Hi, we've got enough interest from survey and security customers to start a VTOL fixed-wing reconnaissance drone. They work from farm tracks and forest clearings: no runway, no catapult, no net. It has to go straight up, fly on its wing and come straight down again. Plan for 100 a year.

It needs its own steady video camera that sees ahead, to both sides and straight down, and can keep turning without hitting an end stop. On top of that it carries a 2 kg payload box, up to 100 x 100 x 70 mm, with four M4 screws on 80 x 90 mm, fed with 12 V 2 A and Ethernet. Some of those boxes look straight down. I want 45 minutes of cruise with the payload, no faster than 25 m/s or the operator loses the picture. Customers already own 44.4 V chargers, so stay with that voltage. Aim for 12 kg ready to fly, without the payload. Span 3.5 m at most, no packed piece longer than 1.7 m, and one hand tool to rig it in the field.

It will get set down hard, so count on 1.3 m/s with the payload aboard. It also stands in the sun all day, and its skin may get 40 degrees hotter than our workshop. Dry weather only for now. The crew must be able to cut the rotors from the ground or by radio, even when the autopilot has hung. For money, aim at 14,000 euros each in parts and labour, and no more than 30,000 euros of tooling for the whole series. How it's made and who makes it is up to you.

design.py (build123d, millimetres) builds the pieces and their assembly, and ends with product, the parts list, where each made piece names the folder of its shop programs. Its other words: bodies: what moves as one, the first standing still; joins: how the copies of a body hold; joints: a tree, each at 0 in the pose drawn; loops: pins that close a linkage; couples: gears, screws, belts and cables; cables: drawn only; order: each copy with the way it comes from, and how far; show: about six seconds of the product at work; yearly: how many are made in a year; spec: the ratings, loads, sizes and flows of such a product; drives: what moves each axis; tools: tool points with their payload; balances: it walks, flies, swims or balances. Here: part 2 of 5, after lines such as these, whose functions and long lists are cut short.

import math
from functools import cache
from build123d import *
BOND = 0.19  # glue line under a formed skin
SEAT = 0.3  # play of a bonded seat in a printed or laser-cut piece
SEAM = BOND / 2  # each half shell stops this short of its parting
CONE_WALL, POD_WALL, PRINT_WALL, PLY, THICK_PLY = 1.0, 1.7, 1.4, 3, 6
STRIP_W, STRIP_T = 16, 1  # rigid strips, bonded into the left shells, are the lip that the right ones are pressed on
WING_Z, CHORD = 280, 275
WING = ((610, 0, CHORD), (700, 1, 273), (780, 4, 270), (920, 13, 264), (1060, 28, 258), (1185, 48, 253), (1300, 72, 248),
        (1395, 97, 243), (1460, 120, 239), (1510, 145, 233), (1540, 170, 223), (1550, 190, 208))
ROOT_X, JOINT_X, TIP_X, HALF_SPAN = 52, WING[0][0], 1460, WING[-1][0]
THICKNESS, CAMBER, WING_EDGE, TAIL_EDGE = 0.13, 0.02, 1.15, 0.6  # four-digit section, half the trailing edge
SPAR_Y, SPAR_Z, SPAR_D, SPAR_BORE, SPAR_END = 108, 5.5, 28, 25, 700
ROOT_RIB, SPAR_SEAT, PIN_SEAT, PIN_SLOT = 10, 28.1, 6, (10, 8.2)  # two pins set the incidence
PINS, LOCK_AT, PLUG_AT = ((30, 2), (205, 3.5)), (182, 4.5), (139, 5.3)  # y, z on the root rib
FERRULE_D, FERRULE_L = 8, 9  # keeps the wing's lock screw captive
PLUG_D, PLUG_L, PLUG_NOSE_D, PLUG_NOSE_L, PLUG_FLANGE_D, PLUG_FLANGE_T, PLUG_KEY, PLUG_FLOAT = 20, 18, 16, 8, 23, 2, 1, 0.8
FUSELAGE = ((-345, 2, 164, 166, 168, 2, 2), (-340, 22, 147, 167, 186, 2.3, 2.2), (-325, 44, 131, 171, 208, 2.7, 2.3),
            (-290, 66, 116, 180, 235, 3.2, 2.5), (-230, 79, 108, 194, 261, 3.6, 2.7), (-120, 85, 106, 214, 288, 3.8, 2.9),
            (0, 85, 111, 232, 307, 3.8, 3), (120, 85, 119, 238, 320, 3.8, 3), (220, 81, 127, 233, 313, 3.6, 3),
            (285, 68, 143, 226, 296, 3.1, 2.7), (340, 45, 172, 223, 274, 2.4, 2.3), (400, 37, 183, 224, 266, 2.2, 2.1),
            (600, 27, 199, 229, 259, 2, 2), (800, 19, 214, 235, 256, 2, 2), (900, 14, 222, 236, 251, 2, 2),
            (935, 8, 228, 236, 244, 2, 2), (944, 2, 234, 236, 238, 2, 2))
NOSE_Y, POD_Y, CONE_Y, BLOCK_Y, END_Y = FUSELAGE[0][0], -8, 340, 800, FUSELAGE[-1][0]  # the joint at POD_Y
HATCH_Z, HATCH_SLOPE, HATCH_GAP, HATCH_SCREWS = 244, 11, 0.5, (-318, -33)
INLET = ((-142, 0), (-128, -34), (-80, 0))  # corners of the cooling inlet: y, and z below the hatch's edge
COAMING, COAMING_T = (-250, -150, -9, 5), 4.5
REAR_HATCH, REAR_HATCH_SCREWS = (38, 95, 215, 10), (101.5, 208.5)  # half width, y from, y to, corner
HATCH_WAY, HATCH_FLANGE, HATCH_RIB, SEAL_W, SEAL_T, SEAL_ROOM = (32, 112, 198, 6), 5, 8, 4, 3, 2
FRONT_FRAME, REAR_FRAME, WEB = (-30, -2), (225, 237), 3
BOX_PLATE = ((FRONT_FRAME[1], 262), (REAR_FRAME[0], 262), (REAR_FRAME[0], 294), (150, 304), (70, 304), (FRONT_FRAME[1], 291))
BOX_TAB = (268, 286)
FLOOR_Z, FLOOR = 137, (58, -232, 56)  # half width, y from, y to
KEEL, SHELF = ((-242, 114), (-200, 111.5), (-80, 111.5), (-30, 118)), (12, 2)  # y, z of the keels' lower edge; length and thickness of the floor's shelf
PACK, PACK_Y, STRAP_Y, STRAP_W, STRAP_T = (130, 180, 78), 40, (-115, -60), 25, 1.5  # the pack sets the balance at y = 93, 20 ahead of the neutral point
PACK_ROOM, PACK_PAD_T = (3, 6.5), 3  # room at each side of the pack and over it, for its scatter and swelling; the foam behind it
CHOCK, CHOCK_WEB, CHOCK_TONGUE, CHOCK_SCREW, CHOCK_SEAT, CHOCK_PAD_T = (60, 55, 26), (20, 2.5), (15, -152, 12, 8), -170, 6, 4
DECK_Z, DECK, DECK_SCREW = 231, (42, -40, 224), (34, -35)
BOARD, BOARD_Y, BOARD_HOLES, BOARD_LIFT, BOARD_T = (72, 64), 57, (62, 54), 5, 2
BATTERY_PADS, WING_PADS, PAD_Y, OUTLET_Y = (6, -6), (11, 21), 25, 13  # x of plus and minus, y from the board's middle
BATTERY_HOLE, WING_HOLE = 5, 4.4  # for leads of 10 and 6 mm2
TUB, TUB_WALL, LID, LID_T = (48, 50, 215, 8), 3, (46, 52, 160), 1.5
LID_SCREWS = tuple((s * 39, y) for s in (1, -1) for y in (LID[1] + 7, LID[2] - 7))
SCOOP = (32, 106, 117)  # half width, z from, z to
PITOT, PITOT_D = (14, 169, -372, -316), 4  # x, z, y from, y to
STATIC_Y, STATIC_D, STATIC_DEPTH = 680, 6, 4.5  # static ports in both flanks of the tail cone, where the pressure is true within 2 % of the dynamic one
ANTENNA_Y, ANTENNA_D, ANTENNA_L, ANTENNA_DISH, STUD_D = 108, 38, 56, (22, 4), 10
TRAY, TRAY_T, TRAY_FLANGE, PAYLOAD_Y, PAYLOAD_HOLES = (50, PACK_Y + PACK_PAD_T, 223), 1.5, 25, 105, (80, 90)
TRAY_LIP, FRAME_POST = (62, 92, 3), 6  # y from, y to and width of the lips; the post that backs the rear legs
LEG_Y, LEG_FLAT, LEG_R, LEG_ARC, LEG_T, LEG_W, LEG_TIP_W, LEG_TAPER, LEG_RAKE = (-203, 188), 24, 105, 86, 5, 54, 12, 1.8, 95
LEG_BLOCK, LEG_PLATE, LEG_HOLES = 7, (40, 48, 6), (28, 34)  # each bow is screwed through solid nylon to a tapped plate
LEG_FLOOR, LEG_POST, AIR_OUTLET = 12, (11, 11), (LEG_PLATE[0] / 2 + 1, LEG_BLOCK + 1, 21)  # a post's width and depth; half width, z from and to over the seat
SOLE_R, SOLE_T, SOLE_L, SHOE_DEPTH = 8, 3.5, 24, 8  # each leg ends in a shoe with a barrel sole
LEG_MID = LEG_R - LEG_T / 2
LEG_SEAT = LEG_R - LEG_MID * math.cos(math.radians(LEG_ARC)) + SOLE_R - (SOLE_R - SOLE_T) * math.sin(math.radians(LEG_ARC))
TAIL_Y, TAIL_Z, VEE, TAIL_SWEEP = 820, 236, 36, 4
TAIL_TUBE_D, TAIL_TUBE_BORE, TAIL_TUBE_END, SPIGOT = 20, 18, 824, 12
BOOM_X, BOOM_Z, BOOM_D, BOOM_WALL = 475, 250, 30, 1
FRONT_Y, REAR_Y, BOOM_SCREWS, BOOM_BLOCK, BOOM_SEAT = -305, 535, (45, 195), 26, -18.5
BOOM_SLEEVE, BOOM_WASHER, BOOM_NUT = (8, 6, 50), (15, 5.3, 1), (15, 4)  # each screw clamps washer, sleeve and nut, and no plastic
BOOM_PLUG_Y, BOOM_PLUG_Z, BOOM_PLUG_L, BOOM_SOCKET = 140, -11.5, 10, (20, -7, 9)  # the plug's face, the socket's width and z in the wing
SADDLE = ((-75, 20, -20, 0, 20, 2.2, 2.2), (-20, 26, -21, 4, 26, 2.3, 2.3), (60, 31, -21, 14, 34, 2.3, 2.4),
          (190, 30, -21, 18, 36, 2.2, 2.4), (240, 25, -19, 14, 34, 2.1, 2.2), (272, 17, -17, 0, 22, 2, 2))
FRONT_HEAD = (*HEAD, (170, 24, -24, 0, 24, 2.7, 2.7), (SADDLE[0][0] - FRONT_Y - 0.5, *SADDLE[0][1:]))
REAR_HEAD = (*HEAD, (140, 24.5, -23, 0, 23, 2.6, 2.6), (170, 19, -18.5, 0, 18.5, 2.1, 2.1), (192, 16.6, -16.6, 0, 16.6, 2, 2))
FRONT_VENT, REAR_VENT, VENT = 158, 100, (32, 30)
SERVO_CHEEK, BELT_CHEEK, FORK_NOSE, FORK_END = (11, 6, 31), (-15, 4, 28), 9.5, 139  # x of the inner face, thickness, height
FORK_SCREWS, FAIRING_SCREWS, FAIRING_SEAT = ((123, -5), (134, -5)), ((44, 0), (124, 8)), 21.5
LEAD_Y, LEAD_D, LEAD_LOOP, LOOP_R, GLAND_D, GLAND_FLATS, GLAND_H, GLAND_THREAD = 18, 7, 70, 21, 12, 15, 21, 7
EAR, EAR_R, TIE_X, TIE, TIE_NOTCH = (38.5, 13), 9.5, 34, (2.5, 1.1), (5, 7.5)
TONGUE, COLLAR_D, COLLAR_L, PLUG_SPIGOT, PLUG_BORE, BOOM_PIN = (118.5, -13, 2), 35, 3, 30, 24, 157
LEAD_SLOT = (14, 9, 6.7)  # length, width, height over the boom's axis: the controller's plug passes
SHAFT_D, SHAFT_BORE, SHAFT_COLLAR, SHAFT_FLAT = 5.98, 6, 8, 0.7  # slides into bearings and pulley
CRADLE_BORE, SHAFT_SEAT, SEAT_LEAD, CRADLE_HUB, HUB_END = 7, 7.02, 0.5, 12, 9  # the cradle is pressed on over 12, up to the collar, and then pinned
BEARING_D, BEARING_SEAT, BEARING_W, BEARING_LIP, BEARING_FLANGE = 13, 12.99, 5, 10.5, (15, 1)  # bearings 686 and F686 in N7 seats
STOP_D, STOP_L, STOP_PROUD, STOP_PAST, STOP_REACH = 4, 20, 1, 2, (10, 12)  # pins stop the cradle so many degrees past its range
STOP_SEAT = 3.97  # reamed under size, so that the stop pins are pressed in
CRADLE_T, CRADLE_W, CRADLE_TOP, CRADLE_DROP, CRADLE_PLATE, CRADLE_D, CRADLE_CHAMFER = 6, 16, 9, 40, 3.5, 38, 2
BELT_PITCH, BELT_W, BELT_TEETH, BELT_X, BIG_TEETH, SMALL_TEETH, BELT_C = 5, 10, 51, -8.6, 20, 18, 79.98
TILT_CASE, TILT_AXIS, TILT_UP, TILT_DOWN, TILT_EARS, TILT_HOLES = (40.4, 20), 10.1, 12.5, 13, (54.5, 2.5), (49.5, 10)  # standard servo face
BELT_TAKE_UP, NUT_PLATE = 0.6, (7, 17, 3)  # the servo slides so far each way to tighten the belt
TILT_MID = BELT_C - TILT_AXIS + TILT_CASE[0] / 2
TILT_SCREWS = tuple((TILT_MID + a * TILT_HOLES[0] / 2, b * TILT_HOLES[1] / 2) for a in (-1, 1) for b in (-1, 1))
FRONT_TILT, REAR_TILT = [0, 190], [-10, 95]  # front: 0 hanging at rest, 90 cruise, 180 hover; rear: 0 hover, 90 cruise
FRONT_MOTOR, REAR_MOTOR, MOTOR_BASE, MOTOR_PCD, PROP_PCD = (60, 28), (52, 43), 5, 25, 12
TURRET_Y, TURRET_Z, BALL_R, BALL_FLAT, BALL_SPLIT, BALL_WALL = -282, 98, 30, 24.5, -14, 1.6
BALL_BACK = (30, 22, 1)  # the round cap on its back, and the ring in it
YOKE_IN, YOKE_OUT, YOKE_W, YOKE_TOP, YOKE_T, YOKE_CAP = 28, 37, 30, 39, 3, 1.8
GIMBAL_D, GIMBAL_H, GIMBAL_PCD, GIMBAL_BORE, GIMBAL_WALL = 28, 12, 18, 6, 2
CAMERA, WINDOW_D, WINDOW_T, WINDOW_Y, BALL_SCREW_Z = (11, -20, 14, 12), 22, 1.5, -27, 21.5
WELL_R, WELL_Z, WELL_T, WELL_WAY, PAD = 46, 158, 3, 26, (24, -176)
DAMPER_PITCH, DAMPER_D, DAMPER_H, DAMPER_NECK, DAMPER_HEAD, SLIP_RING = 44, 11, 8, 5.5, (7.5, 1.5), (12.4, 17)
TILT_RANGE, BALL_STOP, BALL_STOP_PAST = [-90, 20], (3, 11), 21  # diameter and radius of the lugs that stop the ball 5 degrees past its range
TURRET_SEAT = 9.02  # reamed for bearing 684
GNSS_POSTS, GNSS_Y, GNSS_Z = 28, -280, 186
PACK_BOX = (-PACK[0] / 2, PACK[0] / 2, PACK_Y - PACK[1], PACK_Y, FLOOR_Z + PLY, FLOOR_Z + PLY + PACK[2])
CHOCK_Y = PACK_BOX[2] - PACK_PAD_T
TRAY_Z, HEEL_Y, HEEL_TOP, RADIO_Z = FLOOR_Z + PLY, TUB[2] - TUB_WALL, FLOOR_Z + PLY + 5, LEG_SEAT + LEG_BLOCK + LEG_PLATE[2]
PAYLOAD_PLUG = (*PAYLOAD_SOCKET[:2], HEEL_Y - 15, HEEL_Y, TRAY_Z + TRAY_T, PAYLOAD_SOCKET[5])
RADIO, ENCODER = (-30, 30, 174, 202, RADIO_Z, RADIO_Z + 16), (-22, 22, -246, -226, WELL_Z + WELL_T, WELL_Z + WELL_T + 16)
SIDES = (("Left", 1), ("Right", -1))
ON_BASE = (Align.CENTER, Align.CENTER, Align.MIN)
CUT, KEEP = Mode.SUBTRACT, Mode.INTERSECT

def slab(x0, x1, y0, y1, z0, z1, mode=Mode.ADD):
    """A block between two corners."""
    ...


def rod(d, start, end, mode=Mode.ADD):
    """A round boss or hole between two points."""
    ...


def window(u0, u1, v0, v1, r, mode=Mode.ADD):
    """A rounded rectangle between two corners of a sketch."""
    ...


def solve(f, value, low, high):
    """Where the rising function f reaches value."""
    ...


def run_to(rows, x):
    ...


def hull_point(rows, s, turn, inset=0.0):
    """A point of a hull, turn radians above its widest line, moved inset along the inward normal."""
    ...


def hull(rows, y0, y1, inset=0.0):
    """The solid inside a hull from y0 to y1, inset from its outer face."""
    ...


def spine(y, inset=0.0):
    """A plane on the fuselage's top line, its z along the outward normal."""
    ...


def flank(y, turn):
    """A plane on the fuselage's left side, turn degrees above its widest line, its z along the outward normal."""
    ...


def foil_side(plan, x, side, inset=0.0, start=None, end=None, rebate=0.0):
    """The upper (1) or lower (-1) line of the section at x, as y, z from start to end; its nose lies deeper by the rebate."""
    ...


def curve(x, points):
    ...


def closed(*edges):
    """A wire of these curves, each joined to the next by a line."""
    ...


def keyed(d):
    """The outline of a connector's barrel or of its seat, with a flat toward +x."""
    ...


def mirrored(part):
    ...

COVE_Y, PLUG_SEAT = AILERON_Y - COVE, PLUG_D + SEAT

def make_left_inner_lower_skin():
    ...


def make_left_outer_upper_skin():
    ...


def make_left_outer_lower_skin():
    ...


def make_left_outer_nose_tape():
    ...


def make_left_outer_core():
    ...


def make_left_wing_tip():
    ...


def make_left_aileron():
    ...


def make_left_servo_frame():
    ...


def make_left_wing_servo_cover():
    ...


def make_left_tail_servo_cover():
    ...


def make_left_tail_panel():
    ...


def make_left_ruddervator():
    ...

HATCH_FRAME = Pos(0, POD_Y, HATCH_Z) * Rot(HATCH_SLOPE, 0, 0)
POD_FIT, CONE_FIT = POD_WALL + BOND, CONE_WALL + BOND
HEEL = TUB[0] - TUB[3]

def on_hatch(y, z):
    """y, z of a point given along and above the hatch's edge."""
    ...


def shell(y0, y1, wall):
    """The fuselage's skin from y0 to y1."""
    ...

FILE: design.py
def hatch_edge():
    """Seen from the side: the nose's upper edge, with the cooling inlet."""
    with BuildSketch(Plane.YZ) as edge:
        Polygon(on_hatch(-360, -BOND), *(on_hatch(y, z - BOND) for y, z in INLET), on_hatch(20, -BOND), on_hatch(20, 100), on_hatch(-360, 100), align=None)
        fillet(min(edge.sketch_local.vertices(), key=lambda v: math.dist((v.X, v.Y), on_hatch(*INLET[1]))), 6.5)
    return edge.sketch


def pod_front():
    """Seen from the side: what lies ahead of the pod's front edge."""
    with BuildSketch(Plane.YZ) as edge:
        Polygon((POD_Y, 90), (POD_Y, HATCH_Z), on_hatch(0, 90), (-60, 335), (-60, 90), align=None)
    return edge.sketch


def wing_opening():
    upper, lower = (foil_side(WING, ROOT_X, side, -0.6) for side in (1, -1))
    ends = [Vector(0, *p) for p in (lower[-1], (CHORD + WING_EDGE + 0.6, 0), upper[-1])]
    return Pos(0, 0, WING_Z) * Face(Wire([curve(0, upper[::-1] + lower[1:]), Edge.make_three_point_arc(*ends)]))


def well_outline(gap=0.0):
    """Seen from below: the turret's well and the seat of the front legs."""
    with BuildSketch() as outline:
        with Locations((0, TURRET_Y)):
            Circle(WELL_R + gap)
        window(-PAD[0] - gap, PAD[0] + gap, TURRET_Y, PAD[1] + gap, 6.5 + gap)
    return outline.sketch


def belly_outline(gap=0.0):
    with BuildSketch() as outline:
        window(-TUB[0] - gap, TUB[0] + gap, TUB[1] - gap, TUB[2] + gap, TUB[3] + gap)
    return outline.sketch


def rear_hatch_outline(gap=0.0, size=REAR_HATCH):
    half, y0, y1, r = size
    with BuildSketch() as outline:
        window(-half - gap, half + gap, y0 - gap, y1 + gap, r + gap)
    return outline.sketch


@cache
def nose_blank():
    return split(shell(NOSE_Y, POD_Y - BOND, POD_WALL), Plane.YZ.offset(SEAM))


@cache
def pod_blank():
    return split(shell(POD_Y - 15, CONE_Y - SEAM, POD_WALL), Plane.YZ.offset(SEAM))


@cache
def nose_half():
    blank, edge, well = nose_blank(), hatch_edge(), well_outline(0.15)
    with BuildPart() as half:
        add(blank)
        extrude(edge, amount=100, both=True, mode=CUT)
        extrude(well, amount=WELL_Z, mode=CUT)
    return half.part


def pitot_seat():
    x, z, y0, y1 = PITOT
    rod(PITOT_D + SEAT, (x, y0, z), (x, y1, z), CUT)


def make_left_nose_shell():
    half = nose_half()
    with BuildPart() as drilled:
        add(half)
        pitot_seat()
    return drilled.part


@cache
def pod_half():
    blank, front, wing, belly, hatch = pod_blank(), pod_front(), wing_opening(), belly_outline(0.15), rear_hatch_outline()
    with BuildPart() as half:
        add(blank)
        extrude(front, amount=100, both=True, mode=CUT)
        extrude(wing, amount=100, both=True, mode=CUT)
        extrude(belly, amount=DECK_Z, mode=CUT)
        extrude(hatch.moved(Pos(0, 0, WING_Z)), amount=60, mode=CUT)
    return half.part


STATIC_SEAT = flank(STATIC_Y, 0)


def make_left_pod_shell():
    return pod_half()


@cache
def make_left_cone_shell():
    blank = shell(CONE_Y + SEAM, BLOCK_Y - BOND, CONE_WALL)
    with BuildPart() as half:
        add(blank)
        split(bisect_by=Plane.YZ.offset(SEAM))
        with Locations(STATIC_SEAT.offset(1)):
            Hole((STATIC_D + 0.2) / 2, 4)
    return half.part


def seam_strip(y0, y1, side, fit):
    """A lip inside the shells' back (1) or keel (-1), from frame to frame."""
    def line(y, inset):
        s, half = run_to(FUSELAGE, y), []
        for x in (0, STRIP_W / 4, STRIP_W / 2):
            turn = side * solve(lambda turn: -hull_point(FUSELAGE, s, side * turn)[0], -x, 0, math.pi / 2) if x else side * math.pi / 2
            half.append(hull_point(FUSELAGE, solve(lambda s: hull_point(FUSELAGE, s, turn, inset)[1], y, s - 8, s + 8), turn, inset))
        return [Vector(-x, y, z) for x, _, z in half[:0:-1]] + [Vector(x, y, z) for x, _, z in half]

    def section(y):
        outer, inner = line(y, fit), line(y, fit + STRIP_T)
        return closed(Edge.make_spline(outer), Edge.make_spline(inner[::-1]))

    count = round((y1 - y0) / 15)
    with BuildPart() as strip:
        add(Solid.make_loft([section(y0 + (y1 - y0) * k / count) for k in range(count + 1)]))
    return strip.part


CONE_SEAM = (CONE_Y + SPIGOT + 1, (CONE_Y + BLOCK_Y) / 2, BLOCK_Y - SPIGOT - 1)  # two lengths each, to fit the printer


def make_nose_keel_strip():
    return seam_strip(PAD[1] + 1, FRONT_FRAME[0] - 1, -1, POD_FIT)


def make_front_keel_strip():
    return seam_strip(FRONT_FRAME[1] + 1, TUB[1] - 1, -1, POD_FIT)


def make_front_back_strip():
    return seam_strip(FRONT_FRAME[1] + 1, REAR_HATCH[1] - HATCH_FLANGE - 1, 1, POD_FIT)


def make_rear_keel_strip():
    return seam_strip(REAR_FRAME[1] + 1, CONE_Y - SPIGOT - 1, -1, POD_FIT)


def make_rear_back_strip():
    return seam_strip(REAR_FRAME[1] + 1, CONE_Y - SPIGOT - 1, 1, POD_FIT)


def make_cone_keel_strip():
    return seam_strip(CONE_SEAM[0], CONE_SEAM[1] - SEAT, -1, CONE_FIT)


def make_cone_back_strip():
    return seam_strip(CONE_SEAM[0], CONE_SEAM[1] - SEAT, 1, CONE_FIT)


def make_tail_keel_strip():
    return seam_strip(*CONE_SEAM[1:], -1, CONE_FIT)


def make_tail_back_strip():
    return seam_strip(*CONE_SEAM[1:], 1, CONE_FIT)


def hatch_screw_plane(y):
    return Plane(HATCH_FRAME.inverse() * spine(y).location)


def make_nose_hatch():
    """Built on its edge plane, the origin at its rear end."""
    blank = shell(NOSE_Y, POD_Y + 2, POD_WALL).transform_shape(Plane(HATCH_FRAME).forward_transform)
    with BuildPart() as hatch:
        add(blank)
        slab(-100, 100, -400, -HATCH_GAP, 0, 100, KEEP)
        with Locations(*[hatch_screw_plane(y).offset(1) for y in HATCH_SCREWS]):
            Hole(4.5 / 2, 6)
    return hatch.part


def hatch_layer(outline, top, bottom, opening=None):
    """What lies under the pod's back within an outline, between two depths."""
    y0, y1 = REAR_HATCH[1] - 2 * HATCH_FLANGE, REAR_HATCH[2] + 2 * HATCH_FLANGE
    with BuildPart() as layer:
        extrude(outline.moved(Pos(0, 0, WING_Z)), amount=60)
        if opening:
            extrude(opening.moved(Pos(0, 0, WING_Z)), amount=60, mode=CUT)
        add(hull(FUSELAGE, y0, y1, top), mode=KEEP)
        add(hull(FUSELAGE, y0, y1, bottom), mode=CUT)
    return layer.part


def make_rear_hatch():
    """A rib inside the seal keeps its edges down and locates it."""
    plate = hatch_layer(rear_hatch_outline(-HATCH_GAP), 0, POD_FIT)
    rib = hatch_layer(rear_hatch_outline(-SEAT, HATCH_WAY), POD_FIT - 1, HATCH_RIB, rear_hatch_outline(-SEAT - PRINT_WALL, HATCH_WAY))
    with BuildPart() as hatch:
        add([plate, rib])
        for y in REAR_HATCH_SCREWS:
            with Locations(spine(y, POD_FIT + SEAT)):
                Cylinder(4.5, 1, align=ON_BASE)
            with Locations(spine(y).offset(1)):
                Hole(4.5 / 2, 6)
    return hatch.part


def make_hatch_frame():
    """Bonded under the opening's edge; its ledge carries the seal."""
    ledge = POD_FIT + SEAL_ROOM
    body = hatch_layer(rear_hatch_outline(HATCH_FLANGE), POD_FIT, ledge + PRINT_WALL, rear_hatch_outline(0, HATCH_WAY))
    recess = hatch_layer(rear_hatch_outline(), 0, ledge)
    with BuildPart() as frame:
        add(body)
        add(recess, mode=CUT)
        for y in REAR_HATCH_SCREWS:
            with Locations(spine(y, POD_FIT + SEAT)):
                Cylinder(5, 10.5, align=(Align.CENTER, Align.CENTER, Align.MAX))
                Hole(5 / 2, 9)
    return frame.part


@cache
def make_left_coaming():
    """Stiffens the edge of the opening and locates the hatch's side."""
    y0, y1, z0, z1 = COAMING
    strip = hull(FUSELAGE, y0, y1, POD_FIT) - hull(FUSELAGE, y0 - 1, y1 + 1, POD_FIT + COAMING_T)
    with BuildPart() as coaming:
        add(strip)
        with Locations(HATCH_FRAME):
            slab(0, 100, -300, 0, z0, z1, KEEP)
    return coaming.part


def hatch_lug(y):
    """The seat of a hatch screw's insert, as features of the piece being built."""
    with Locations(spine(y, POD_FIT + SEAT)):
        Cylinder(5, 5, align=ON_BASE, mode=CUT)
        Hole(5 / 2, 9)


def leg_holes():
    return [(a * LEG_HOLES[0] / 2, b * LEG_HOLES[1] / 2) for a in (1, -1) for b in (-1, 1)]


def leg_seat(y):
    """The holes for a bow's screws, as features of the piece being built."""
    for u, v in leg_holes():
        rod(4.5, (u, y + v, LEG_SEAT), (u, y + v, LEG_SEAT + LEG_BLOCK), CUT)


PAN_TOP = TURRET_Z + YOKE_TOP + GIMBAL_H


def damper_spots():
    return [(a * DAMPER_PITCH / 2, b * DAMPER_PITCH / 2) for a in (1, -1) for b in (1, -1)]


def make_nose_frame():
    """The turret's well, the seats of front legs, pack chock, pitot tube and video encoder, and the posts of the satellite receiver."""
    outside, inside = hull(FUSELAGE, NOSE_Y, -200), hull(FUSELAGE, HATCH_SCREWS[0] - 12, HATCH_SCREWS[0] + 16, POD_FIT)
    outline = well_outline()
    with BuildPart() as post:
        slab(-6, 6, HATCH_SCREWS[0] - 6, HATCH_SCREWS[0] + 12, WELL_Z + 1, 240)
        add(inside, mode=KEEP)
    with BuildPart() as pad:
        extrude(outline.moved(Pos(0, 0, LEG_SEAT)), amount=FLOOR_Z - LEG_SEAT)
        rod(2 * WELL_R + 0.01, (0, TURRET_Y, 0), (0, TURRET_Y, FLOOR_Z), CUT)
        slab(-PAD[0], PAD[0], TURRET_Y + WELL_R - 9, TURRET_Y + WELL_R + 1, LEG_SEAT, FLOOR_Z)
        with BuildSketch(Plane.XY.offset(LEG_SEAT + LEG_BLOCK)):
            window(2 - PAD[0], PAD[0] - 2, TURRET_Y + WELL_R + 2, PAD[1] - 2, 4)
        extrude(amount=FLOOR_Z - LEG_SEAT, mode=CUT)
        leg_seat(LEG_Y[0])
        slab(-PAD[0], PAD[0], PAD[1] - 1, CHOCK_SCREW + 6, FLOOR_Z - PLY, FLOOR_Z)
        slab(-5, 5, PAD[1] - 1, CHOCK_SCREW + 5, FLOOR_Z - 8, FLOOR_Z)
        rod(5, (0, CHOCK_SCREW, FLOOR_Z - 8), (0, CHOCK_SCREW, FLOOR_Z), CUT)
    with BuildPart() as frame:
        rod(2 * WELL_R, (0, TURRET_Y, 90), (0, TURRET_Y, WELL_Z + WELL_T))
        add(outside, mode=KEEP)
        add([pad.part, post.part])
        rod(2 * (WELL_R - PRINT_WALL), (0, TURRET_Y, 90), (0, TURRET_Y, WELL_Z), CUT)
        rod(WELL_WAY, (0, TURRET_Y, WELL_Z), (0, TURRET_Y, WELL_Z + WELL_T), CUT)
        for u, v in damper_spots():
            rod(DAMPER_NECK, (u, TURRET_Y + v, WELL_Z), (u, TURRET_Y + v, WELL_Z + WELL_T), CUT)
            rod(DAMPER_D + 2, (u, TURRET_Y + v, WELL_Z), (u, TURRET_Y + v, PAN_TOP + GIMBAL_WALL + DAMPER_H), CUT)
        for _, s in SIDES:
            rod(7, (s * GNSS_POSTS, GNSS_Y, WELL_Z + 1), (s * GNSS_POSTS, GNSS_Y, GNSS_Z))
            rod(1.7, (s * GNSS_POSTS, GNSS_Y, GNSS_Z - 9), (s * GNSS_POSTS, GNSS_Y, GNSS_Z), CUT)
        slab(*ENCODER[:2], ENCODER[2] - 4, ENCODER[3], WELL_Z, WELL_Z + WELL_T)
        slab(5, PITOT[0] + 5, PITOT[3] - 7, PITOT[3], WELL_Z + 1, PITOT[1] + 5)
        pitot_seat()
        hatch_lug(HATCH_SCREWS[0])
    return frame.part


def box_slots(y):
    for _, s in SIDES:
        slab(s * (ROOT_X - THICK_PLY - SEAT / 2), s * (ROOT_X + SEAT / 2), y - 5, y + 5, BOX_TAB[0] - SEAT / 2, BOX_TAB[1] + SEAT / 2, CUT)


def make_front_frame():
    """Joins nose, hatch and pod, and carries wing box, floor and deck."""
    (y0, y1), lug = FRONT_FRAME, HATCH_SCREWS[1] - 8
    with BuildPart() as room:
        add(hull(FUSELAGE, lug - 1, y1 - WEB, POD_FIT + PRINT_WALL))
        slab(-100, 100, lug - 2, y0, 90, 330)
        slab(-7, 7, lug - 3, y1, spine(HATCH_SCREWS[1]).origin.Z - 14, 331, CUT)
    with BuildPart() as gussets:
        for _, s in SIDES:
            slab(s * DECK_SCREW[0], s * 100, y0 + 1, y1 - 1, DECK_Z - WEB, DECK_Z)
        add(hull(FUSELAGE, lug, y1, POD_FIT + PRINT_WALL / 2), mode=KEEP)
    with BuildPart() as frame:
        add(hull(FUSELAGE, lug, y1, POD_FIT))
        add(room.part, mode=CUT)
        with BuildSketch(Plane.XZ.offset(-y1)):
            window(PACK_BOX[0] - PACK_ROOM[0], PACK_BOX[1] + PACK_ROOM[0], FLOOR_Z, PACK_BOX[5] + PACK_ROOM[1], 2)
            window(-DECK[0] - 1, DECK[0] + 1, DECK_Z, 286, 0.8)
            window(2 - PAD[0], PAD[0] - 2, 120, FLOOR_Z - 6, 4)
            for _, s in SIDES:
                window(s * 50, s * 76, DECK_Z, 260, 5)
        extrude(amount=WEB + 0.5, mode=CUT)
        add(gussets.part)
        slab(-FLOOR[0], FLOOR[0], y1 - SHELF[0], y1 - 1, FLOOR_Z - SHELF[1], FLOOR_Z)
        for _, s in SIDES:
            slab(s * (DECK_SCREW[0] - 5), s * (DECK_SCREW[0] + 5), DECK_SCREW[1] - 5, y1 - 1, DECK_Z - 6.5, DECK_Z)
            rod(4, (s * DECK_SCREW[0], DECK_SCREW[1], DECK_Z - 7), (s * DECK_SCREW[0], DECK_SCREW[1], DECK_Z), CUT)
        box_slots(y1)
        hatch_lug(HATCH_SCREWS[1])
    return frame.part


def make_rear_frame():
    """Carries wing box, deck, tail tube and payload tray, and backs the belly tray against the rear legs' moment."""
    y0, y1 = REAR_FRAME
    with BuildPart() as behind:
        add(hull(FUSELAGE, y0 + WEB, y1 + 1, POD_FIT + WEB))
        slab(-100, 100, y0, y1 + 2, BOX_PLATE[2][1], 330, CUT)  # a solid crown ties the shells' seam
    with BuildPart() as frame:
        add(hull(FUSELAGE, y0, y1, POD_FIT))
        add(behind.part, mode=CUT)
        rod(TAIL_TUBE_D + 5, (0, y0, TAIL_Z), (0, y1 + 3, TAIL_Z))
        with BuildSketch(Plane.XZ.offset(-y0 + 0.5)):
            with Locations((0, TAIL_Z)):
                Circle((TAIL_TUBE_D + SEAT) / 2)
            window(-30, 30, 258, 282, 8)
            for _, s in SIDES:
                window(s * 6, s * 54, 148, 214, 12)
                window(s * 46, s * 66, 222, 256, 6)
        extrude(amount=-20, mode=CUT)
        for _, s in SIDES:
            slab(s * (ROOT_X - 2), s * 100, y0 - 1, y1 + 1, BOX_TAB[0] - SEAT / 2, 330, CUT)  # the wing passes here
            slab(s * 36, s * ROOT_X, y0 - 1, y1 + 1, BOX_PLATE[2][1], 330, CUT)
            slab(s * 24, s * DECK[0], y0 - 8, y0 + 1, DECK_Z - 3, DECK_Z + PLY + 2.5)
            slab(s * 23, s * (DECK[0] + 1), y0 - 9, y0, DECK_Z, DECK_Z + PLY + 0.3, CUT)  # the deck slides in here
        slab(-HEEL, HEEL, HEEL_Y, y0 + 1, FLOOR_Z - 4, HEEL_TOP)
        slab(-HEEL, HEEL, HEEL_Y, TUB[2] + SEAT / 2, FLOOR_Z - 4, FLOOR_Z, CUT)
        slab(-HEEL, HEEL, HEEL_Y, TRAY[2], TRAY_Z, TRAY_Z + TRAY_T + SEAT, CUT)  # the payload tray slides in here
        with BuildSketch(Plane.YZ):
            top = TAIL_Z - TAIL_TUBE_D / 2 - 1
            Polygon((HEEL_Y, FLOOR_Z + 1), (y1 - 1, FLOOR_Z + 1), (y1 - 1, top), (y0, top), (HEEL_Y, HEEL_TOP + 10), align=None)
        extrude(amount=FRAME_POST / 2, both=True)
        box_slots(y0)
    return frame.part


def make_tail_ring():
    """Joins pod and tail cone round the tail tube."""
    with BuildPart() as ring:
        add([hull(FUSELAGE, CONE_Y - SPIGOT, CONE_Y + BOND, POD_FIT), hull(FUSELAGE, CONE_Y + BOND, CONE_Y + SPIGOT, CONE_FIT)])
        add([hull(FUSELAGE, a, b, POD_FIT + PRINT_WALL) for a, b in ((CONE_Y - SPIGOT - 1, CONE_Y - 1), (CONE_Y + 1, CONE_Y + SPIGOT + 1))], mode=CUT)
        rod(TAIL_TUBE_D + 4, (0, CONE_Y - 6, TAIL_Z), (0, CONE_Y + 6, TAIL_Z))
        rod(TAIL_TUBE_D + SEAT, (0, CONE_Y - 7, TAIL_Z), (0, CONE_Y + 7, TAIL_Z), CUT)
        rod(34, (0, CONE_Y - 2, 200), (0, CONE_Y + 2, 200), CUT)
    return ring.part


def make_wing_box_plate():
    socket = keyed(PLUG_SEAT)
    with BuildPart() as plate:
        with BuildSketch():
            Polygon(*BOX_PLATE, align=None)
            window(FRONT_FRAME[1] - WEB, REAR_FRAME[0] + WEB, *BOX_TAB, 0.5)
            window(42, 86, 270, 293, 8, CUT)
            for (y, z), d in (((SPAR_Y, SPAR_Z), SPAR_D + 0.2), (LOCK_AT, FERRULE_D + SEAT)):
                with Locations((y, WING_Z + z)):
                    Circle(d / 2, mode=CUT)
            with Locations(*[(y, WING_Z + z) for y, z in PINS]):
                SlotOverall(*PIN_SLOT, mode=CUT)
            with Locations((PLUG_AT[0], WING_Z + PLUG_AT[1])):
                add(socket, mode=CUT)
        extrude(amount=THICK_PLY)
    return plate.part


STRAP_X = FLOOR[0] - 4


def make_battery_floor():
    half, y0, y1 = FLOOR
    with BuildPart() as floor:
        with BuildSketch():
            window(-half, half, y0, y1, 6)
            for _, s in SIDES:
                for a, b in ((-135, -85), (-75, -22), (8, 40)):
                    window(s * 8, s * 42, a, b, 8, CUT)
                window(s * 33, s * 51, -222, -150, 8, CUT)
                with Locations((s * CHOCK_TONGUE[0], CHOCK_TONGUE[1])):
                    Rectangle(CHOCK_TONGUE[2] + SEAT, CHOCK_TONGUE[3] + SEAT, mode=CUT)
                for y in STRAP_Y:
                    window(s * STRAP_X, s * (half + 5), y - STRAP_W / 2 - 1, y + STRAP_W / 2 + 1, 1, CUT)
            with Locations((0, CHOCK_SCREW)):
                Circle(4.5 / 2, mode=CUT)
        extrude(amount=PLY)
    return floor.part

def make_pack_chock():
    """The pack's forward stop; it stands on z = 0."""
    (width, length, high), (half, web), (x, y, *tongue) = CHOCK, CHOCK_WEB, CHOCK_TONGUE
    with BuildPart() as chock:
        with BuildSketch(Plane.YZ):
            Polygon((CHOCK_Y, 0), (CHOCK_Y, high), (CHOCK_Y - WEB, high), (CHOCK_Y - length, WEB), (CHOCK_Y - length, 0), align=None)
        extrude(amount=half, both=True)
        slab(web - half, half - web, CHOCK_Y - length, CHOCK_Y - WEB, web, high, CUT)
        slab(-width / 2, width / 2, CHOCK_Y - WEB, CHOCK_Y, 0, high)
        slab(-half, half, CHOCK_SCREW - 6, CHOCK_SCREW + 6, 0, CHOCK_SEAT)
        with Locations(*[(s * x, y, 0) for _, s in SIDES]):
            Box(*tongue, 2 * PLY)
        chamfer(chock.faces().group_by(Axis.Z)[0].edges(), 0.5)
        with Locations((0, CHOCK_SCREW)):
            Hole(4.5 / 2)
    return chock.part


def make_keel():
    """Carries the front legs' moment from their seat to the front frame; x runs aft and y up."""
    end, notch = FRONT_FRAME[1] - WEB, FLOOR_Z - SHELF[1]
    with BuildPart() as keel:
        with BuildSketch():
            Polygon(*KEEL, (end, KEEL[-1][1]), (end, FLOOR_Z), (KEEL[0][0], FLOOR_Z), align=None)
            for y0, y1 in (*((y - STRAP_W / 2 - 1, y + STRAP_W / 2 + 1) for y in STRAP_Y), (FRONT_FRAME[1] - SHELF[0] - 1, end + 5)):
                window(y0, y1, notch, FLOOR_Z + 5, 1, CUT)
        extrude(amount=THICK_PLY)
    return keel.part


def board_holes():
    return [(a * BOARD_HOLES[0] / 2, b * BOARD_HOLES[1] / 2) for a in (1, -1) for b in (-1, 1)]


def make_avionics_deck():
    half, y0, y1 = DECK
    with BuildPart() as deck:
        with BuildSketch():
            window(-half, half, y0, y1, 3)
            with Locations(*[(x, BOARD_Y + y) for x, y in board_holes()], *[(s * DECK_SCREW[0], DECK_SCREW[1]) for _, s in SIDES]):
                Circle(3.4 / 2, mode=CUT)
            window(-22, 22, BOARD_Y - 20, BOARD_Y + 20, 6, CUT)
        extrude(amount=PLY)
    return deck.part


def make_power_board():
    with BuildPart() as board:
        with BuildSketch():
            RectangleRounded(*BOARD, 3)
            with Locations(*board_holes()):
                Circle(3.2 / 2, mode=CUT)
            with Locations(*[(x, -PAD_Y) for x in BATTERY_PADS]):
                Circle(BATTERY_HOLE / 2, mode=CUT)
            with Locations(*[(s * x, PAD_Y) for _, s in SIDES for x in WING_PADS]):
                Circle(WING_HOLE / 2, mode=CUT)
        extrude(amount=BOARD_T)
    return board.part


TUB_WAY = (118, 140, 129.5, 137)  # y and z of the leads' way through the right wall


def make_belly_tray():
    """Air scoop, radio bay, seat of the rear legs, and the rails of the payload tray."""
    (half, y0, y1, r), outline, room = TUB, belly_outline(), belly_outline(-TUB_WALL)
    with BuildPart() as tray:
        extrude(outline.moved(Pos(0, 0, LEG_SEAT)), amount=FLOOR_Z - LEG_SEAT)
        extrude(room.moved(Pos(0, 0, LEG_SEAT + 3)), amount=40, mode=CUT)
        with BuildSketch(Plane.XY.offset(LEG_SEAT)):
            window(6 - half, half - 6, y0 + 15, LID[2] - 13, 4)
            window(14 - half, half - 14, y0 + 6, LID[2] - 5, 4)
        extrude(amount=3, mode=CUT)
        with BuildSketch(Plane.XY.offset(LEG_SEAT + 1)):
            window(1 - half, half - 1, LID[2], y1 - 1, r - 1)
        extrude(amount=LEG_BLOCK - 1)
        with BuildSketch(Plane.XY.offset(LEG_SEAT + LEG_BLOCK)):
            window(1 - half, half - 1, LID[2], y1 - 1, r - 1)
            with Locations((0, LEG_Y[1])):
                Rectangle(2 * AIR_OUTLET[0], y1 - y0, mode=CUT)
        extrude(amount=LEG_FLOOR - LEG_BLOCK)
        leg_seat(LEG_Y[1])
        for _, s in SIDES:
            slab(s * AIR_OUTLET[0], s * (AIR_OUTLET[0] + LEG_POST[0]), y1 - LEG_POST[1], y1, LEG_SEAT + LEG_FLOOR, FLOOR_Z)
            (start, end, lip), edge, over = TRAY_LIP, TRAY[0] + SEAT, TRAY_Z + TRAY_T + SEAT
            slab(s * (half - TUB_WALL), s * half, FLOOR[2] + 2, y1 - r, FLOOR_Z, TRAY_Z)
            slab(s * (half - 1), s * (edge + lip), start, end, FLOOR_Z - 2, over + 2.5)
            slab(s * (half - 1), s * edge, start, end, TRAY_Z, over, CUT)
        with BuildSketch(Plane.YZ.offset(-half)):
            window(*TUB_WAY, 2)
        extrude(amount=TUB_WALL, mode=CUT)
        for spot in LID_SCREWS:
            rod(9, (*spot, LEG_SEAT), (*spot, LEG_SEAT + 8))
            rod(4, (*spot, LEG_SEAT), (*spot, LEG_SEAT + 6.5), CUT)
        with BuildSketch(Plane.XZ.offset(-y0)):
            window(-SCOOP[0], SCOOP[0], *SCOOP[1:], 3)
        extrude(amount=-TUB_WALL, mode=CUT)
        with BuildSketch(Plane.XZ.offset(-y1)):
            window(-AIR_OUTLET[0], AIR_OUTLET[0], LEG_SEAT + AIR_OUTLET[1], LEG_SEAT + AIR_OUTLET[2], 3)
        extrude(amount=TUB_WALL, mode=CUT)
    return tray.part


def make_belly_lid():
    with BuildPart() as lid:
        with BuildSketch():
            window(-LID[0], LID[0], *LID[1:], 6)
            with Locations(*LID_SCREWS):
                Circle(3.4 / 2, mode=CUT)
            with Locations((0, ANTENNA_Y)):
                Circle((STUD_D + 0.3) / 2, mode=CUT)
        extrude(amount=LID_T)
    return lid.part


def payload_holes():
    return [(a * PAYLOAD_HOLES[0] / 2, PAYLOAD_Y + b * PAYLOAD_HOLES[1] / 2) for a in (1, -1) for b in (-1, 1)]


STANDOFF_D, STANDOFF_L = 7.1, 6  # a self-clinching standoff M4


def tray_floor(start):
    half, _, end = TRAY
    with BuildSketch() as floor:
        Polygon((-half, start), (half, start), (half, TUB[2] - 12), (HEEL - 2, end), (2 - HEEL, end), (-half, TUB[2] - 12), align=None)
        window(-27, 27, 58, 148, 8, CUT)
        window(-34, 34, 160, PAYLOAD_PLUG[2] - 2, 8, CUT)
        window(-FRAME_POST / 2 - 0.5, FRAME_POST / 2 + 0.5, HEEL_Y - 1, end + 5, 1, CUT)
        with Locations(*payload_holes()):
            Circle(STANDOFF_D / 2, mode=CUT)
    return floor.sketch


def make_payload_tray():
    """Carries the payload on four standoffs; its padded flange is the pack's rear stop."""
    half, y0, _ = TRAY
    bend, floor = y0 + 2 * TRAY_T, tray_floor(y0 + 2 * TRAY_T)
    with BuildPart() as tray:
        with BuildSketch(Plane.YZ):
            with Locations((bend, 2 * TRAY_T)):
                Circle(2 * TRAY_T)
                Circle(TRAY_T, mode=CUT)
                Rectangle(3 * TRAY_T, 3 * TRAY_T, align=(Align.MAX, Align.MAX), mode=KEEP)
            with Locations((y0, 2 * TRAY_T)):
                Rectangle(TRAY_T, TRAY_FLANGE - 2 * TRAY_T, align=(Align.MIN, Align.MIN))
        extrude(amount=half, both=True)
        extrude(floor, amount=TRAY_T)
    return tray.part


def leg_edges(f):
    """Front and rear edge of a leg, at the share f of its length."""
    half = (LEG_TIP_W + (LEG_W - LEG_TIP_W) * (1 - f) ** LEG_TAPER) / 2
    return LEG_RAKE * f - half, LEG_RAKE * f + half


def make_leg_bow():
    """Two legs in one bow; the seat lies on z = 0."""
    def section(f):
        turn, (front, rear) = math.radians(LEG_ARC * f), leg_edges(f)
        corners = ((LEG_R, front), (LEG_R, rear), (LEG_R - LEG_T, rear), (LEG_R - LEG_T, front))
        return Wire.make_polygon([(LEG_FLAT + r * math.sin(turn), y, r * math.cos(turn) - LEG_R) for r, y in corners])

    leg = Solid.make_loft([section(k / 12) for k in range(13)])
    with BuildPart() as bow:
        slab(-LEG_FLAT, LEG_FLAT, -LEG_W / 2, LEG_W / 2, -LEG_T, 0)
        add([leg, leg.mirror(Plane.YZ)])
        with Locations(*leg_holes()):
            Hole(4.5 / 2)
    return bow.part


def make_leg_shoe():
    """The leg's end is z = 0; the sole rolls as the leg spreads."""
    lean, top = LEG_RAKE / (LEG_MID * math.radians(LEG_ARC)), SHOE_DEPTH
    half, thick = LEG_TIP_W / 2 + SEAT, LEG_T / 2 + 0.4
    with BuildPart() as shoe:
        with BuildSketch(Plane.XZ):
            with Locations((0, SOLE_R - SOLE_T)):
                Circle(SOLE_R)
            with Locations((0, top)):
                Rectangle(2 * SOLE_R, 2 * SOLE_R, align=(Align.CENTER, Align.MIN), mode=CUT)
        extrude(amount=SOLE_L, both=True)
        with BuildSketch(Plane.YZ):
            Polygon((-SOLE_L / 2 - 1, -SOLE_T - 1), (SOLE_L / 2 - 1, -SOLE_T - 1), (SOLE_L / 2 - 1, 0), (half + 2 - lean * top, top), (-SOLE_L / 2 - 1, top), align=None)
        extrude(amount=SOLE_R + 1, both=True, mode=KEEP)
        with BuildSketch(Plane.YZ):
            Polygon((-half, 0), (half, 0), (half - lean * top, top), (-half - lean * top, top), align=None)
        extrude(amount=thick, both=True, mode=CUT)
    return shoe.part


def leg_plate_outline():
    with BuildSketch() as outline:
        RectangleRounded(*LEG_PLATE[:2], 4)
        RectangleRounded(16, 24, 5, mode=CUT)
    return outline.sketch


def make_leg_plate():
    outline = leg_plate_outline()
    with BuildPart() as plate:
        extrude(outline, amount=LEG_PLATE[2])
        with Locations(*leg_holes()):
            Hole(4 / 2)
    return plate.part


# ================================================================ booms and tilt heads
BOOM_ENDS = (FRONT_Y + FORK_END + COLLAR_L, REAR_Y - FORK_END - COLLAR_L)
BOOM_PINS = (FRONT_Y + BOOM_PIN, REAR_Y - BOOM_PIN)
SERVO_IN, BELT_IN = SERVO_CHEEK[0], BELT_CHEEK[0]
SERVO_OUT, BELT_OUT = SERVO_IN + SERVO_CHEEK[1], BELT_IN - BELT_CHEEK[1]
BOOM_HOLES = (BOOM_SLEEVE[0] + 0.1, PLUG_D + 0.5)  # for the sleeves and the connector
CONNECTOR_Z, BOOM_NOSE_L = WING_Z + BOOM_PLUG_Z - BOOM_Z, BOOM_SOCKET[1] - BOOM_PLUG_Z + PLUG_NOSE_L


def make_boom_tube():
    with BuildPart() as tube:
        with BuildSketch(Plane.XZ.offset(-BOOM_ENDS[0])):
            Circle(BOOM_D / 2)
            Circle(BOOM_D / 2 - BOOM_WALL, mode=CUT)
        extrude(amount=BOOM_ENDS[0] - BOOM_ENDS[1])
        with Locations(*[(0, y) for y in BOOM_SCREWS]):
            Hole(BOOM_HOLES[0] / 2)
        rod(BOOM_HOLES[1], (0, BOOM_PLUG_Y, 0), (0, BOOM_PLUG_Y, BOOM_D), CUT)
        for y in BOOM_PINS:
            rod(3, (-BOOM_D, y, 0), (BOOM_D, y, 0), CUT)
    return tube.part


def make_boom_saddle():
    (y0, *_), (y1, *_), (a, b) = SADDLE[0], SADDLE[-1], BOOM_SCREWS
    lower = foil_side(WING, ROOT_X, -1, -0.02)
    wing = Face(closed(curve(-50, lower), Edge.make_line((-50, CHORD, 30), (-50, -0.02, 30)))).moved(Pos(0, 0, WING_Z - BOOM_Z))
    seat, post = keyed(PLUG_SEAT).moved(Pos(0, BOOM_PLUG_Y, 0) * Rot(0, 0, 90)), BOOM_WASHER[0] / 2 + 1.5
    with BuildPart() as room:
        add([hull(SADDLE, start, end, PRINT_WALL) for start, end in ((y0 + 5, a - post), (a + post, b - post), (b + post, y1 - 16))])
        slab(-40, 40, BOOM_PLUG_Y - 14, BOOM_PLUG_Y + 14, 10, CONNECTOR_Z - PLUG_FLANGE_T, CUT)  # the deck under the connector's flange
    with BuildPart() as saddle:
        add(hull(SADDLE, y0, y1))
        add(room.part, mode=CUT)
        extrude(seat, amount=40, mode=CUT)
        extrude(wing, amount=100, dir=(1, 0, 0), mode=CUT)
        rod(BOOM_D + SEAT, (0, y0 - 1, 0), (0, y1 + 1, 0), CUT)
        for y in BOOM_SCREWS:
            rod(BOOM_SLEEVE[0] + SEAT, (0, y, -30), (0, y, 40), CUT)
            rod(BOOM_WASHER[0] + 0.6, (0, y, -30), (0, y, BOOM_SEAT), CUT)
    return saddle.part


def make_boom_plug():
    """Turned about z, which points into the boom; y is up, and x points to the belt's cheek."""
    start, z0, z1 = TONGUE
    shoulder = FORK_END + COLLAR_L
    with BuildPart() as plug:
        slab(-SERVO_IN, -BELT_IN, z0, z1, start, FORK_END)
        rod(COLLAR_D, (0, 0, start), (0, 0, FORK_END), KEEP)
        rod(COLLAR_D, (0, 0, FORK_END), (0, 0, shoulder))
        rod(BOOM_D - 2 * BOOM_WALL - 0.1, (0, 0, shoulder), (0, 0, shoulder + PLUG_SPIGOT))
        chamfer(plug.edges().group_by(Axis.Z)[-1], 0.5)
        rod(PLUG_BORE, (0, 0, shoulder), (0, 0, shoulder + PLUG_SPIGOT), CUT)
        with BuildSketch(Plane.XY.offset(FORK_END)):
            with Locations((0, LEAD_SLOT[2])):
                SlotOverall(*LEAD_SLOT[:2])
        extrude(amount=COLLAR_L, mode=CUT)
        for y, z in FORK_SCREWS:
            rod(4.3, (-SERVO_IN, z, y), (-BELT_IN, z, y), CUT)
        rod(3, (-BOOM_D, 0, BOOM_PIN), (BOOM_D, 0, BOOM_PIN), CUT)
    return plug.part


def stop_pins():
    """y, z of the pins that the cradle's blade meets, just past each end of the front heads' range."""
    spots = []
    for end, way, reach in zip(FRONT_TILT, (-1, 1), STOP_REACH):
        turn, side = math.radians(end + way * STOP_PAST), way * (CRADLE_W + STOP_D) / 2
        spots.append((round(-reach * math.sin(turn) - side * math.cos(turn), 2), round(side * math.sin(turn) - reach * math.cos(turn), 2)))
    return spots


def fork_outline(servo_side):
    """A cheek of the fork, x toward the boom."""
    high, shoulder = (SERVO_CHEEK[2], 8) if servo_side else (BELT_CHEEK[2], 24)
    with BuildSketch() as cheek:
        Circle(FORK_NOSE)
        half = [(-FORK_NOSE * 0.6, FORK_NOSE * 0.8) if servo_side else (0, FORK_NOSE), (shoulder, high / 2), (FORK_END, high / 2)]
        Polygon(*[(y, -z) for y, z in half], *half[::-1], align=None)
        if servo_side:
            window(TILT_MID - TILT_CASE[0] / 2 - BELT_TAKE_UP, TILT_MID + TILT_CASE[0] / 2 + BELT_TAKE_UP, -TILT_CASE[1] / 2 - 0.4, TILT_CASE[1] / 2 + 0.4, 1, CUT)
        else:
            window(14, 36, -7, 7, 4, CUT)
            window(52, 114, -9, 9, 5, CUT)
    return cheek.sketch


def fork_cheek(servo_side):
    """The inner face lies on z = 0; the servo's cheek stands above it and the belt's below."""
    (_, thick, _), way, outline = SERVO_CHEEK if servo_side else BELT_CHEEK, 1 if servo_side else -1, fork_outline(servo_side)
    with BuildPart() as cheek:
        extrude(outline, amount=thick, dir=(0, 0, way))
        rod(BEARING_SEAT, (0, 0, 0), (0, 0, way * BEARING_W), CUT)
        with Locations(*FAIRING_SCREWS):
            Hole(3 / 2)
        with Locations(*FORK_SCREWS):
            Hole((4 if servo_side else 4.3) / 2)
        if servo_side:
            Hole(BEARING_LIP / 2)
            with Locations((LEAD_Y, 0)):
                Hole(GLAND_D / 2)
            with Locations(*TILT_SCREWS):
                Hole(3.4 / 2)
            with Locations(*stop_pins()):
                Hole(STOP_SEAT / 2)
    return cheek.part


def make_servo_cheek():
    return fork_cheek(True)


def make_belt_cheek():
    return fork_cheek(False)


SHAFT_ENDS, SHAFT_FLAT_X = (BELT_OUT, SERVO_IN + BEARING_W), (BELT_X - 3.2, BELT_X + 3.2)


def make_tilt_shaft():
    with BuildPart() as shaft:
        rod(SHAFT_D, (SHAFT_ENDS[0], 0, 0), (SHAFT_ENDS[1], 0, 0))
        chamfer(shaft.edges().filter_by(GeomType.CIRCLE), 0.4)
        with BuildPart() as seat:
            rod(SHAFT_SEAT, (-CRADLE_T / 2, 0, 0), (HUB_END, 0, 0))
            chamfer(seat.edges().group_by(Axis.X)[0], SEAT_LEAD)
        rod(SHAFT_COLLAR, (HUB_END, 0, 0), (SERVO_IN, 0, 0))
        slab(*SHAFT_FLAT_X, -SHAFT_D, SHAFT_D, SHAFT_D / 2 - SHAFT_FLAT, SHAFT_D, CUT)
        rod(2, (0, -SHAFT_D, 0), (0, SHAFT_D, 0), CUT)
    return shaft.part


def motor_holes():
    return [(a * MOTOR_PCD / 8 ** 0.5, b * MOTOR_PCD / 8 ** 0.5) for a in (1, -1) for b in (1, -1)]


def cradle_outline():
    """The motor's plate, and the ear that its lead is tied to."""
    with BuildSketch() as outline:
        Circle(CRADLE_D / 2)
        Rectangle(*EAR, align=(Align.MIN, Align.CENTER))
        fillet(outline.vertices().filter_by_position(Axis.X, 1, CRADLE_D / 2 - 0.1), EAR_R)
    return outline.sketch


def make_motor_cradle():
    outline = cradle_outline()
    with BuildPart() as cradle:
        slab(-CRADLE_T / 2, CRADLE_T / 2, -CRADLE_W / 2, CRADLE_W / 2, -CRADLE_DROP, CRADLE_TOP)
        chamfer(cradle.edges().filter_by(Axis.X).group_by(Axis.Z)[-1], CRADLE_CHAMFER)
        rod(CRADLE_HUB, (0, 0, 0), (HUB_END, 0, 0))
        extrude(outline.moved(Pos(0, 0, -CRADLE_DROP)), amount=CRADLE_PLATE)
        with Locations(*[(TIE_X, s * TIE_NOTCH[1]) for _, s in SIDES]):
            Hole(TIE_NOTCH[0] / 2)
        with Locations(*motor_holes()):
            Hole(3.4 / 2)
        rod(12, (0, 0, -CRADLE_DROP), (0, 0, 0.8 - CRADLE_DROP), CUT)  # clears the motor's shaft
        rod(CRADLE_BORE, (-CRADLE_T, 0, 0), (HUB_END, 0, 0), CUT)
        rod(2, (0, -CRADLE_W, 0), (0, CRADLE_W, 0), CUT)
    return cradle.part


@cache
def fairing_shell(front):
    """Both halves of a head's fairing. The rear head is the front one turned over, so its underside is +z."""
    rows, vent, down = (FRONT_HEAD, FRONT_VENT, -1) if front else (REAR_HEAD, REAR_VENT, 1)
    (y0, *_), (y1, *_), slot = rows[0], rows[-1], CRADLE_T / 2 + 0.6
    with BuildPart() as room:
        add(hull(rows, y0 + PRINT_WALL + 0.1, y1 - 2, PRINT_WALL - 0.1))
        for s, cheek in ((1, SERVO_OUT), (-1, BELT_OUT)):
            for y, z in FAIRING_SCREWS:
                rod(9, (cheek, y, z), (s * 40, y, z), CUT)
    with BuildPart() as fairing:
        add(hull(rows, y0, y1))
        add(room.part, mode=CUT)
        rod(BOOM_D + 0.3, (0, y1 - 5, 0), (0, y1 + 1, 0), CUT)
        slab(-slot, slot, y0 - 1, 14, -13, 40, CUT)  # the cradle swings here
        if front:
            slab(-slot, slot, y0 - 1, 9.5, -40, 0, CUT)
        with BuildSketch():
            with Locations((0, vent)):
                RectangleRounded(*VENT, 3)
        extrude(amount=down * 40, mode=CUT)
        rod(GLAND_FLATS + 3.5, (SERVO_OUT, LEAD_Y, 0), (40, LEAD_Y, 0), CUT)
        for _, s in SIDES:
            for y, z in FAIRING_SCREWS:
                rod(3.4, (0, y, z), (s * 40, y, z), CUT)
                rod(6.2, (s * FAIRING_SEAT, y, z), (s * 40, y, z), CUT)
    return fairing.part


def fairing_half(front, s):
    whole = fairing_shell(front)
    with BuildPart() as half:
        add(whole)
        split(bisect_by=Plane((s * 0.1, 0, 0), z_dir=(s, 0, 0)))
    return half.part


def make_front_servo_fairing():
    return fairing_half(True, 1)


def make_front_belt_fairing():
    return fairing_half(True, -1)


def make_rear_servo_fairing():
    return fairing_half(False, 1)


def make_rear_belt_fairing():
    return fairing_half(False, -1)


# ================================================================ turret
BALL_FLOOR, YOKE_CHANNEL = YOKE_IN - GIMBAL_H, YOKE_IN + GIMBAL_WALL
CAP_SCREW = (6, 19)


def gimbal_holes():
    return [(GIMBAL_PCD / 2 * math.cos(a), GIMBAL_PCD / 2 * math.sin(a)) for a in (math.radians(90 + 120 * k) for k in range(3))]


def yoke_arm(inset=0.0, top=YOKE_TOP):
    with BuildSketch(Plane.YZ) as arm:
        Circle(YOKE_W / 2 - inset)
        with Locations((0, top / 2)):
            Rectangle(YOKE_W - 2 * inset, top)
    return arm.sketch


def ball_stop(tilt):
    """y, z of the ball's lug at this tilt."""
    return -BALL_STOP[1] * math.sin(math.radians(tilt)), -BALL_STOP[1] * math.cos(math.radians(tilt))


PAN_LEAD = (8.5, 5)  # where the pan motor's leads pass the turret plate


def make_turret_plate():
    """Carries the pan motor below and the slip ring above, and hangs on the dampers."""
    with BuildPart() as plate:
        with BuildSketch():
            Circle(GIMBAL_D / 2 + 3)
            for turn in (45, -45):
                SlotCenterToCenter(DAMPER_PITCH * math.sqrt(2), DAMPER_D + 1, rotation=turn)
        extrude(amount=GIMBAL_WALL)
        for spots, d in ((damper_spots(), DAMPER_NECK), (gimbal_holes(), 2.4), ([(0, 0)], GIMBAL_BORE + 0.5), ([PAN_LEAD], 3)):
            with Locations(*spots):
                Hole(d / 2)
    return plate.part


def make_turret_yoke():
    arm, channel = yoke_arm(), yoke_arm(2, YOKE_TOP - YOKE_T)
    with BuildPart() as yoke:
        extrude(arm.moved(Pos(YOKE_IN, 0, 0)), amount=YOKE_OUT - YOKE_IN, dir=(1, 0, 0))
        extrude(arm.moved(Pos(-YOKE_IN, 0, 0)), amount=YOKE_OUT + YOKE_CAP - YOKE_IN, dir=(-1, 0, 0))
        slab(-YOKE_IN, YOKE_IN, -YOKE_W / 2, YOKE_W / 2, YOKE_TOP - YOKE_T, YOKE_TOP)
        extrude(channel.moved(Pos(YOKE_CHANNEL, 0, 0)), amount=10, dir=(1, 0, 0), mode=CUT)
        rod(6, (YOKE_CHANNEL, *CAP_SCREW), (YOKE_OUT, *CAP_SCREW))
        rod(1.7, (YOKE_IN, *CAP_SCREW), (YOKE_OUT, *CAP_SCREW), CUT)
        rod(GIMBAL_BORE, (0, 0, 0), (YOKE_CHANNEL, 0, 0), CUT)
        rod(5, (0, 0, YOKE_TOP - 6), (YOKE_CHANNEL, 0, YOKE_TOP - 6), CUT)
        rod(GIMBAL_BORE, (0, 0, 0), (0, 0, YOKE_TOP), CUT)
        for u, v in gimbal_holes():
            rod(2.4, (u, v, 0), (u, v, YOKE_TOP), CUT)
            rod(2.4, (0, u, v), (YOKE_CHANNEL, u, v), CUT)
        rod(TURRET_SEAT, (0, 0, 0), (-50, 0, 0), CUT)
        for end, way in zip(TILT_RANGE, (-1, 1)):
            spot = ball_stop(end + way * BALL_STOP_PAST)
            rod(BALL_STOP[0], (-YOKE_IN, *spot), (1.7 - YOKE_IN, *spot))
    return yoke.part


def make_yoke_cap():
    arm, lip, room = yoke_arm(), yoke_arm(2.2, YOKE_TOP - YOKE_T - 0.2), yoke_arm(3.2, YOKE_TOP)
    with BuildPart() as cap:
        extrude(lip.moved(Pos(YOKE_OUT, 0, 0)), amount=1.5, dir=(-1, 0, 0))
        extrude(room.moved(Pos(YOKE_OUT, 0, 0)), amount=1.5, dir=(-1, 0, 0), mode=CUT)
        extrude(arm.moved(Pos(YOKE_OUT, 0, 0)), amount=YOKE_CAP, dir=(1, 0, 0))
        rod(2.4, (YOKE_IN, *CAP_SCREW), (50, *CAP_SCREW), CUT)
    return cap.part


@cache
def ball_shell():
    """Both parts of the camera ball; it looks toward -y."""
    half, y0, y1, high = CAMERA
    with BuildPart() as room:
        Sphere(BALL_R - BALL_WALL, rotation=(0, 90, 0))
        slab(BALL_WALL - BALL_FLAT, BALL_FLAT - BALL_WALL, WINDOW_Y + WINDOW_T + 1.2, BALL_R, -BALL_R, BALL_R, KEEP)
        rod(GIMBAL_D + 4, (BALL_FLOOR - GIMBAL_WALL, 0, 0), (BALL_R, 0, 0), CUT)
        rod(9, (-BALL_R, 0, 0), (-half - 5, 0, 0), CUT)
        for s in (1, -1):
            slab(-half, BALL_FLOOR, -10, 10, s * (high + 0.1), s * (high + 1.6), CUT)  # the camera's shelves
            rod(6.6, (-BALL_R, 0, s * BALL_SCREW_Z), (-3, 0, s * BALL_SCREW_Z), CUT)
            slab(-BALL_R, -3, -1, 1, s * BALL_SCREW_Z, s * BALL_R, CUT)
    with BuildPart() as ball:
        Sphere(BALL_R, rotation=(0, 90, 0))
        rod(BALL_BACK[0], (0, 20, 0), (0, BALL_R - 1.5, 0))
        slab(-BALL_FLAT, BALL_FLAT, WINDOW_Y, BALL_R - 1.5, -BALL_R, BALL_R, KEEP)
        rod(8, (2 - YOKE_IN, 0, 0), (-BALL_FLAT, 0, 0))
        rod(BALL_STOP[0], (0.4 - YOKE_IN, *ball_stop(0)), (-BALL_FLAT, *ball_stop(0)))
        with BuildPart(mode=CUT):
            add(room.part)
            slab(-BALL_R, BALL_R, BALL_R - 3, BALL_R, -BALL_R, BALL_R, CUT)
        with BuildSketch(Plane.XZ.offset(1.5 - BALL_R)):
            Circle(BALL_BACK[1] / 2)
            Circle(BALL_BACK[1] / 2 - BALL_BACK[2], mode=CUT)
        extrude(amount=0.6, mode=CUT)
        rod(GIMBAL_D + 1, (BALL_FLOOR, 0, 0), (BALL_R, 0, 0), CUT)
        rod(GIMBAL_BORE, (0, 0, 0), (BALL_R, 0, 0), CUT)
        for u, v in gimbal_holes():
            rod(2.4, (half + 1, u, v), (BALL_R, u, v), CUT)
        rod(WINDOW_D + 0.3, (0, WINDOW_Y, 0), (0, WINDOW_Y + WINDOW_T, 0), CUT)
        rod(WINDOW_D - 4, (0, WINDOW_Y, 0), (0, y0, 0), CUT)
        rod(4 + SEAT, (-YOKE_IN + 2, 0, 0), (-YOKE_IN + 10, 0, 0), CUT)
        for s in (1, -1):
            rod(1.7, (BALL_SPLIT, 0, s * BALL_SCREW_Z), (-5, 0, s * BALL_SCREW_Z), CUT)
            rod(2.4, (BALL_SPLIT, 0, s * BALL_SCREW_Z), (-BALL_R, 0, s * BALL_SCREW_Z), CUT)
            rod(4.6, (BALL_SPLIT - 2, 0, s * BALL_SCREW_Z), (-BALL_R, 0, s * BALL_SCREW_Z), CUT)
    return ball.part


def make_camera_ball():
    whole = ball_shell()
    with BuildPart() as ball:
        add(whole)
        split(bisect_by=Plane.YZ.offset(BALL_SPLIT))
    return ball.part


def make_ball_cap():
    whole = ball_shell()
    with BuildPart() as cap:
        add(whole)
        split(bisect_by=Plane.YZ.offset(BALL_SPLIT), keep=Keep.BOTTOM)
    return cap.part


# ================================================================ the right side
def make_right_inner_lower_skin():
    return mirrored(make_left_inner_lower_skin())


def make_right_outer_upper_skin():
    return mirrored(make_left_outer_upper_skin())


def make_right_outer_lower_skin():
    return mirrored(make_left_outer_lower_skin())


def make_right_outer_core():
    return mirrored(make_left_outer_core())


def make_right_outer_nose_tape():
    return mirrored(make_left_outer_nose_tape())


def make_right_wing_tip():
    return mirrored(make_left_wing_tip())


def make_right_aileron():
    return mirrored(make_left_aileron())


def make_right_servo_frame():
    return mirrored(make_left_servo_frame())


def make_right_wing_servo_cover():
    return mirrored(make_left_wing_servo_cover())


def make_right_tail_servo_cover():
    return mirrored(make_left_tail_servo_cover())


def make_right_tail_panel():
    return mirrored(make_left_tail_panel())


def make_right_ruddervator():
    return mirrored(make_left_ruddervator())


def make_right_nose_shell():
    return mirrored(nose_half())


def make_right_pod_shell():
    return mirrored(pod_half())


def make_right_cone_shell():
    return mirrored(make_left_cone_shell())


def make_right_coaming():
    return mirrored(make_left_coaming())


HEX_KEY = {2: 1.5, 3: 2.5, 4: 3, 5: 4}
BUTTON_HEADS = {3: (5.7, 1.65, 2), 4: (7.6, 2.2, 2.5), 5: (9.5, 2.75, 3)}  # ISO 7380: diameter, height, key
CAP_HEADS = {2: 3.8, 3: 5.5}  # ISO 4762


def hex_socket(key, top, depth):
    with BuildSketch() as socket:
        RegularPolygon(key / 2, 6, major_radius=False)
    extrude(socket.sketch.moved(Pos(0, 0, top)), amount=-depth, mode=CUT)
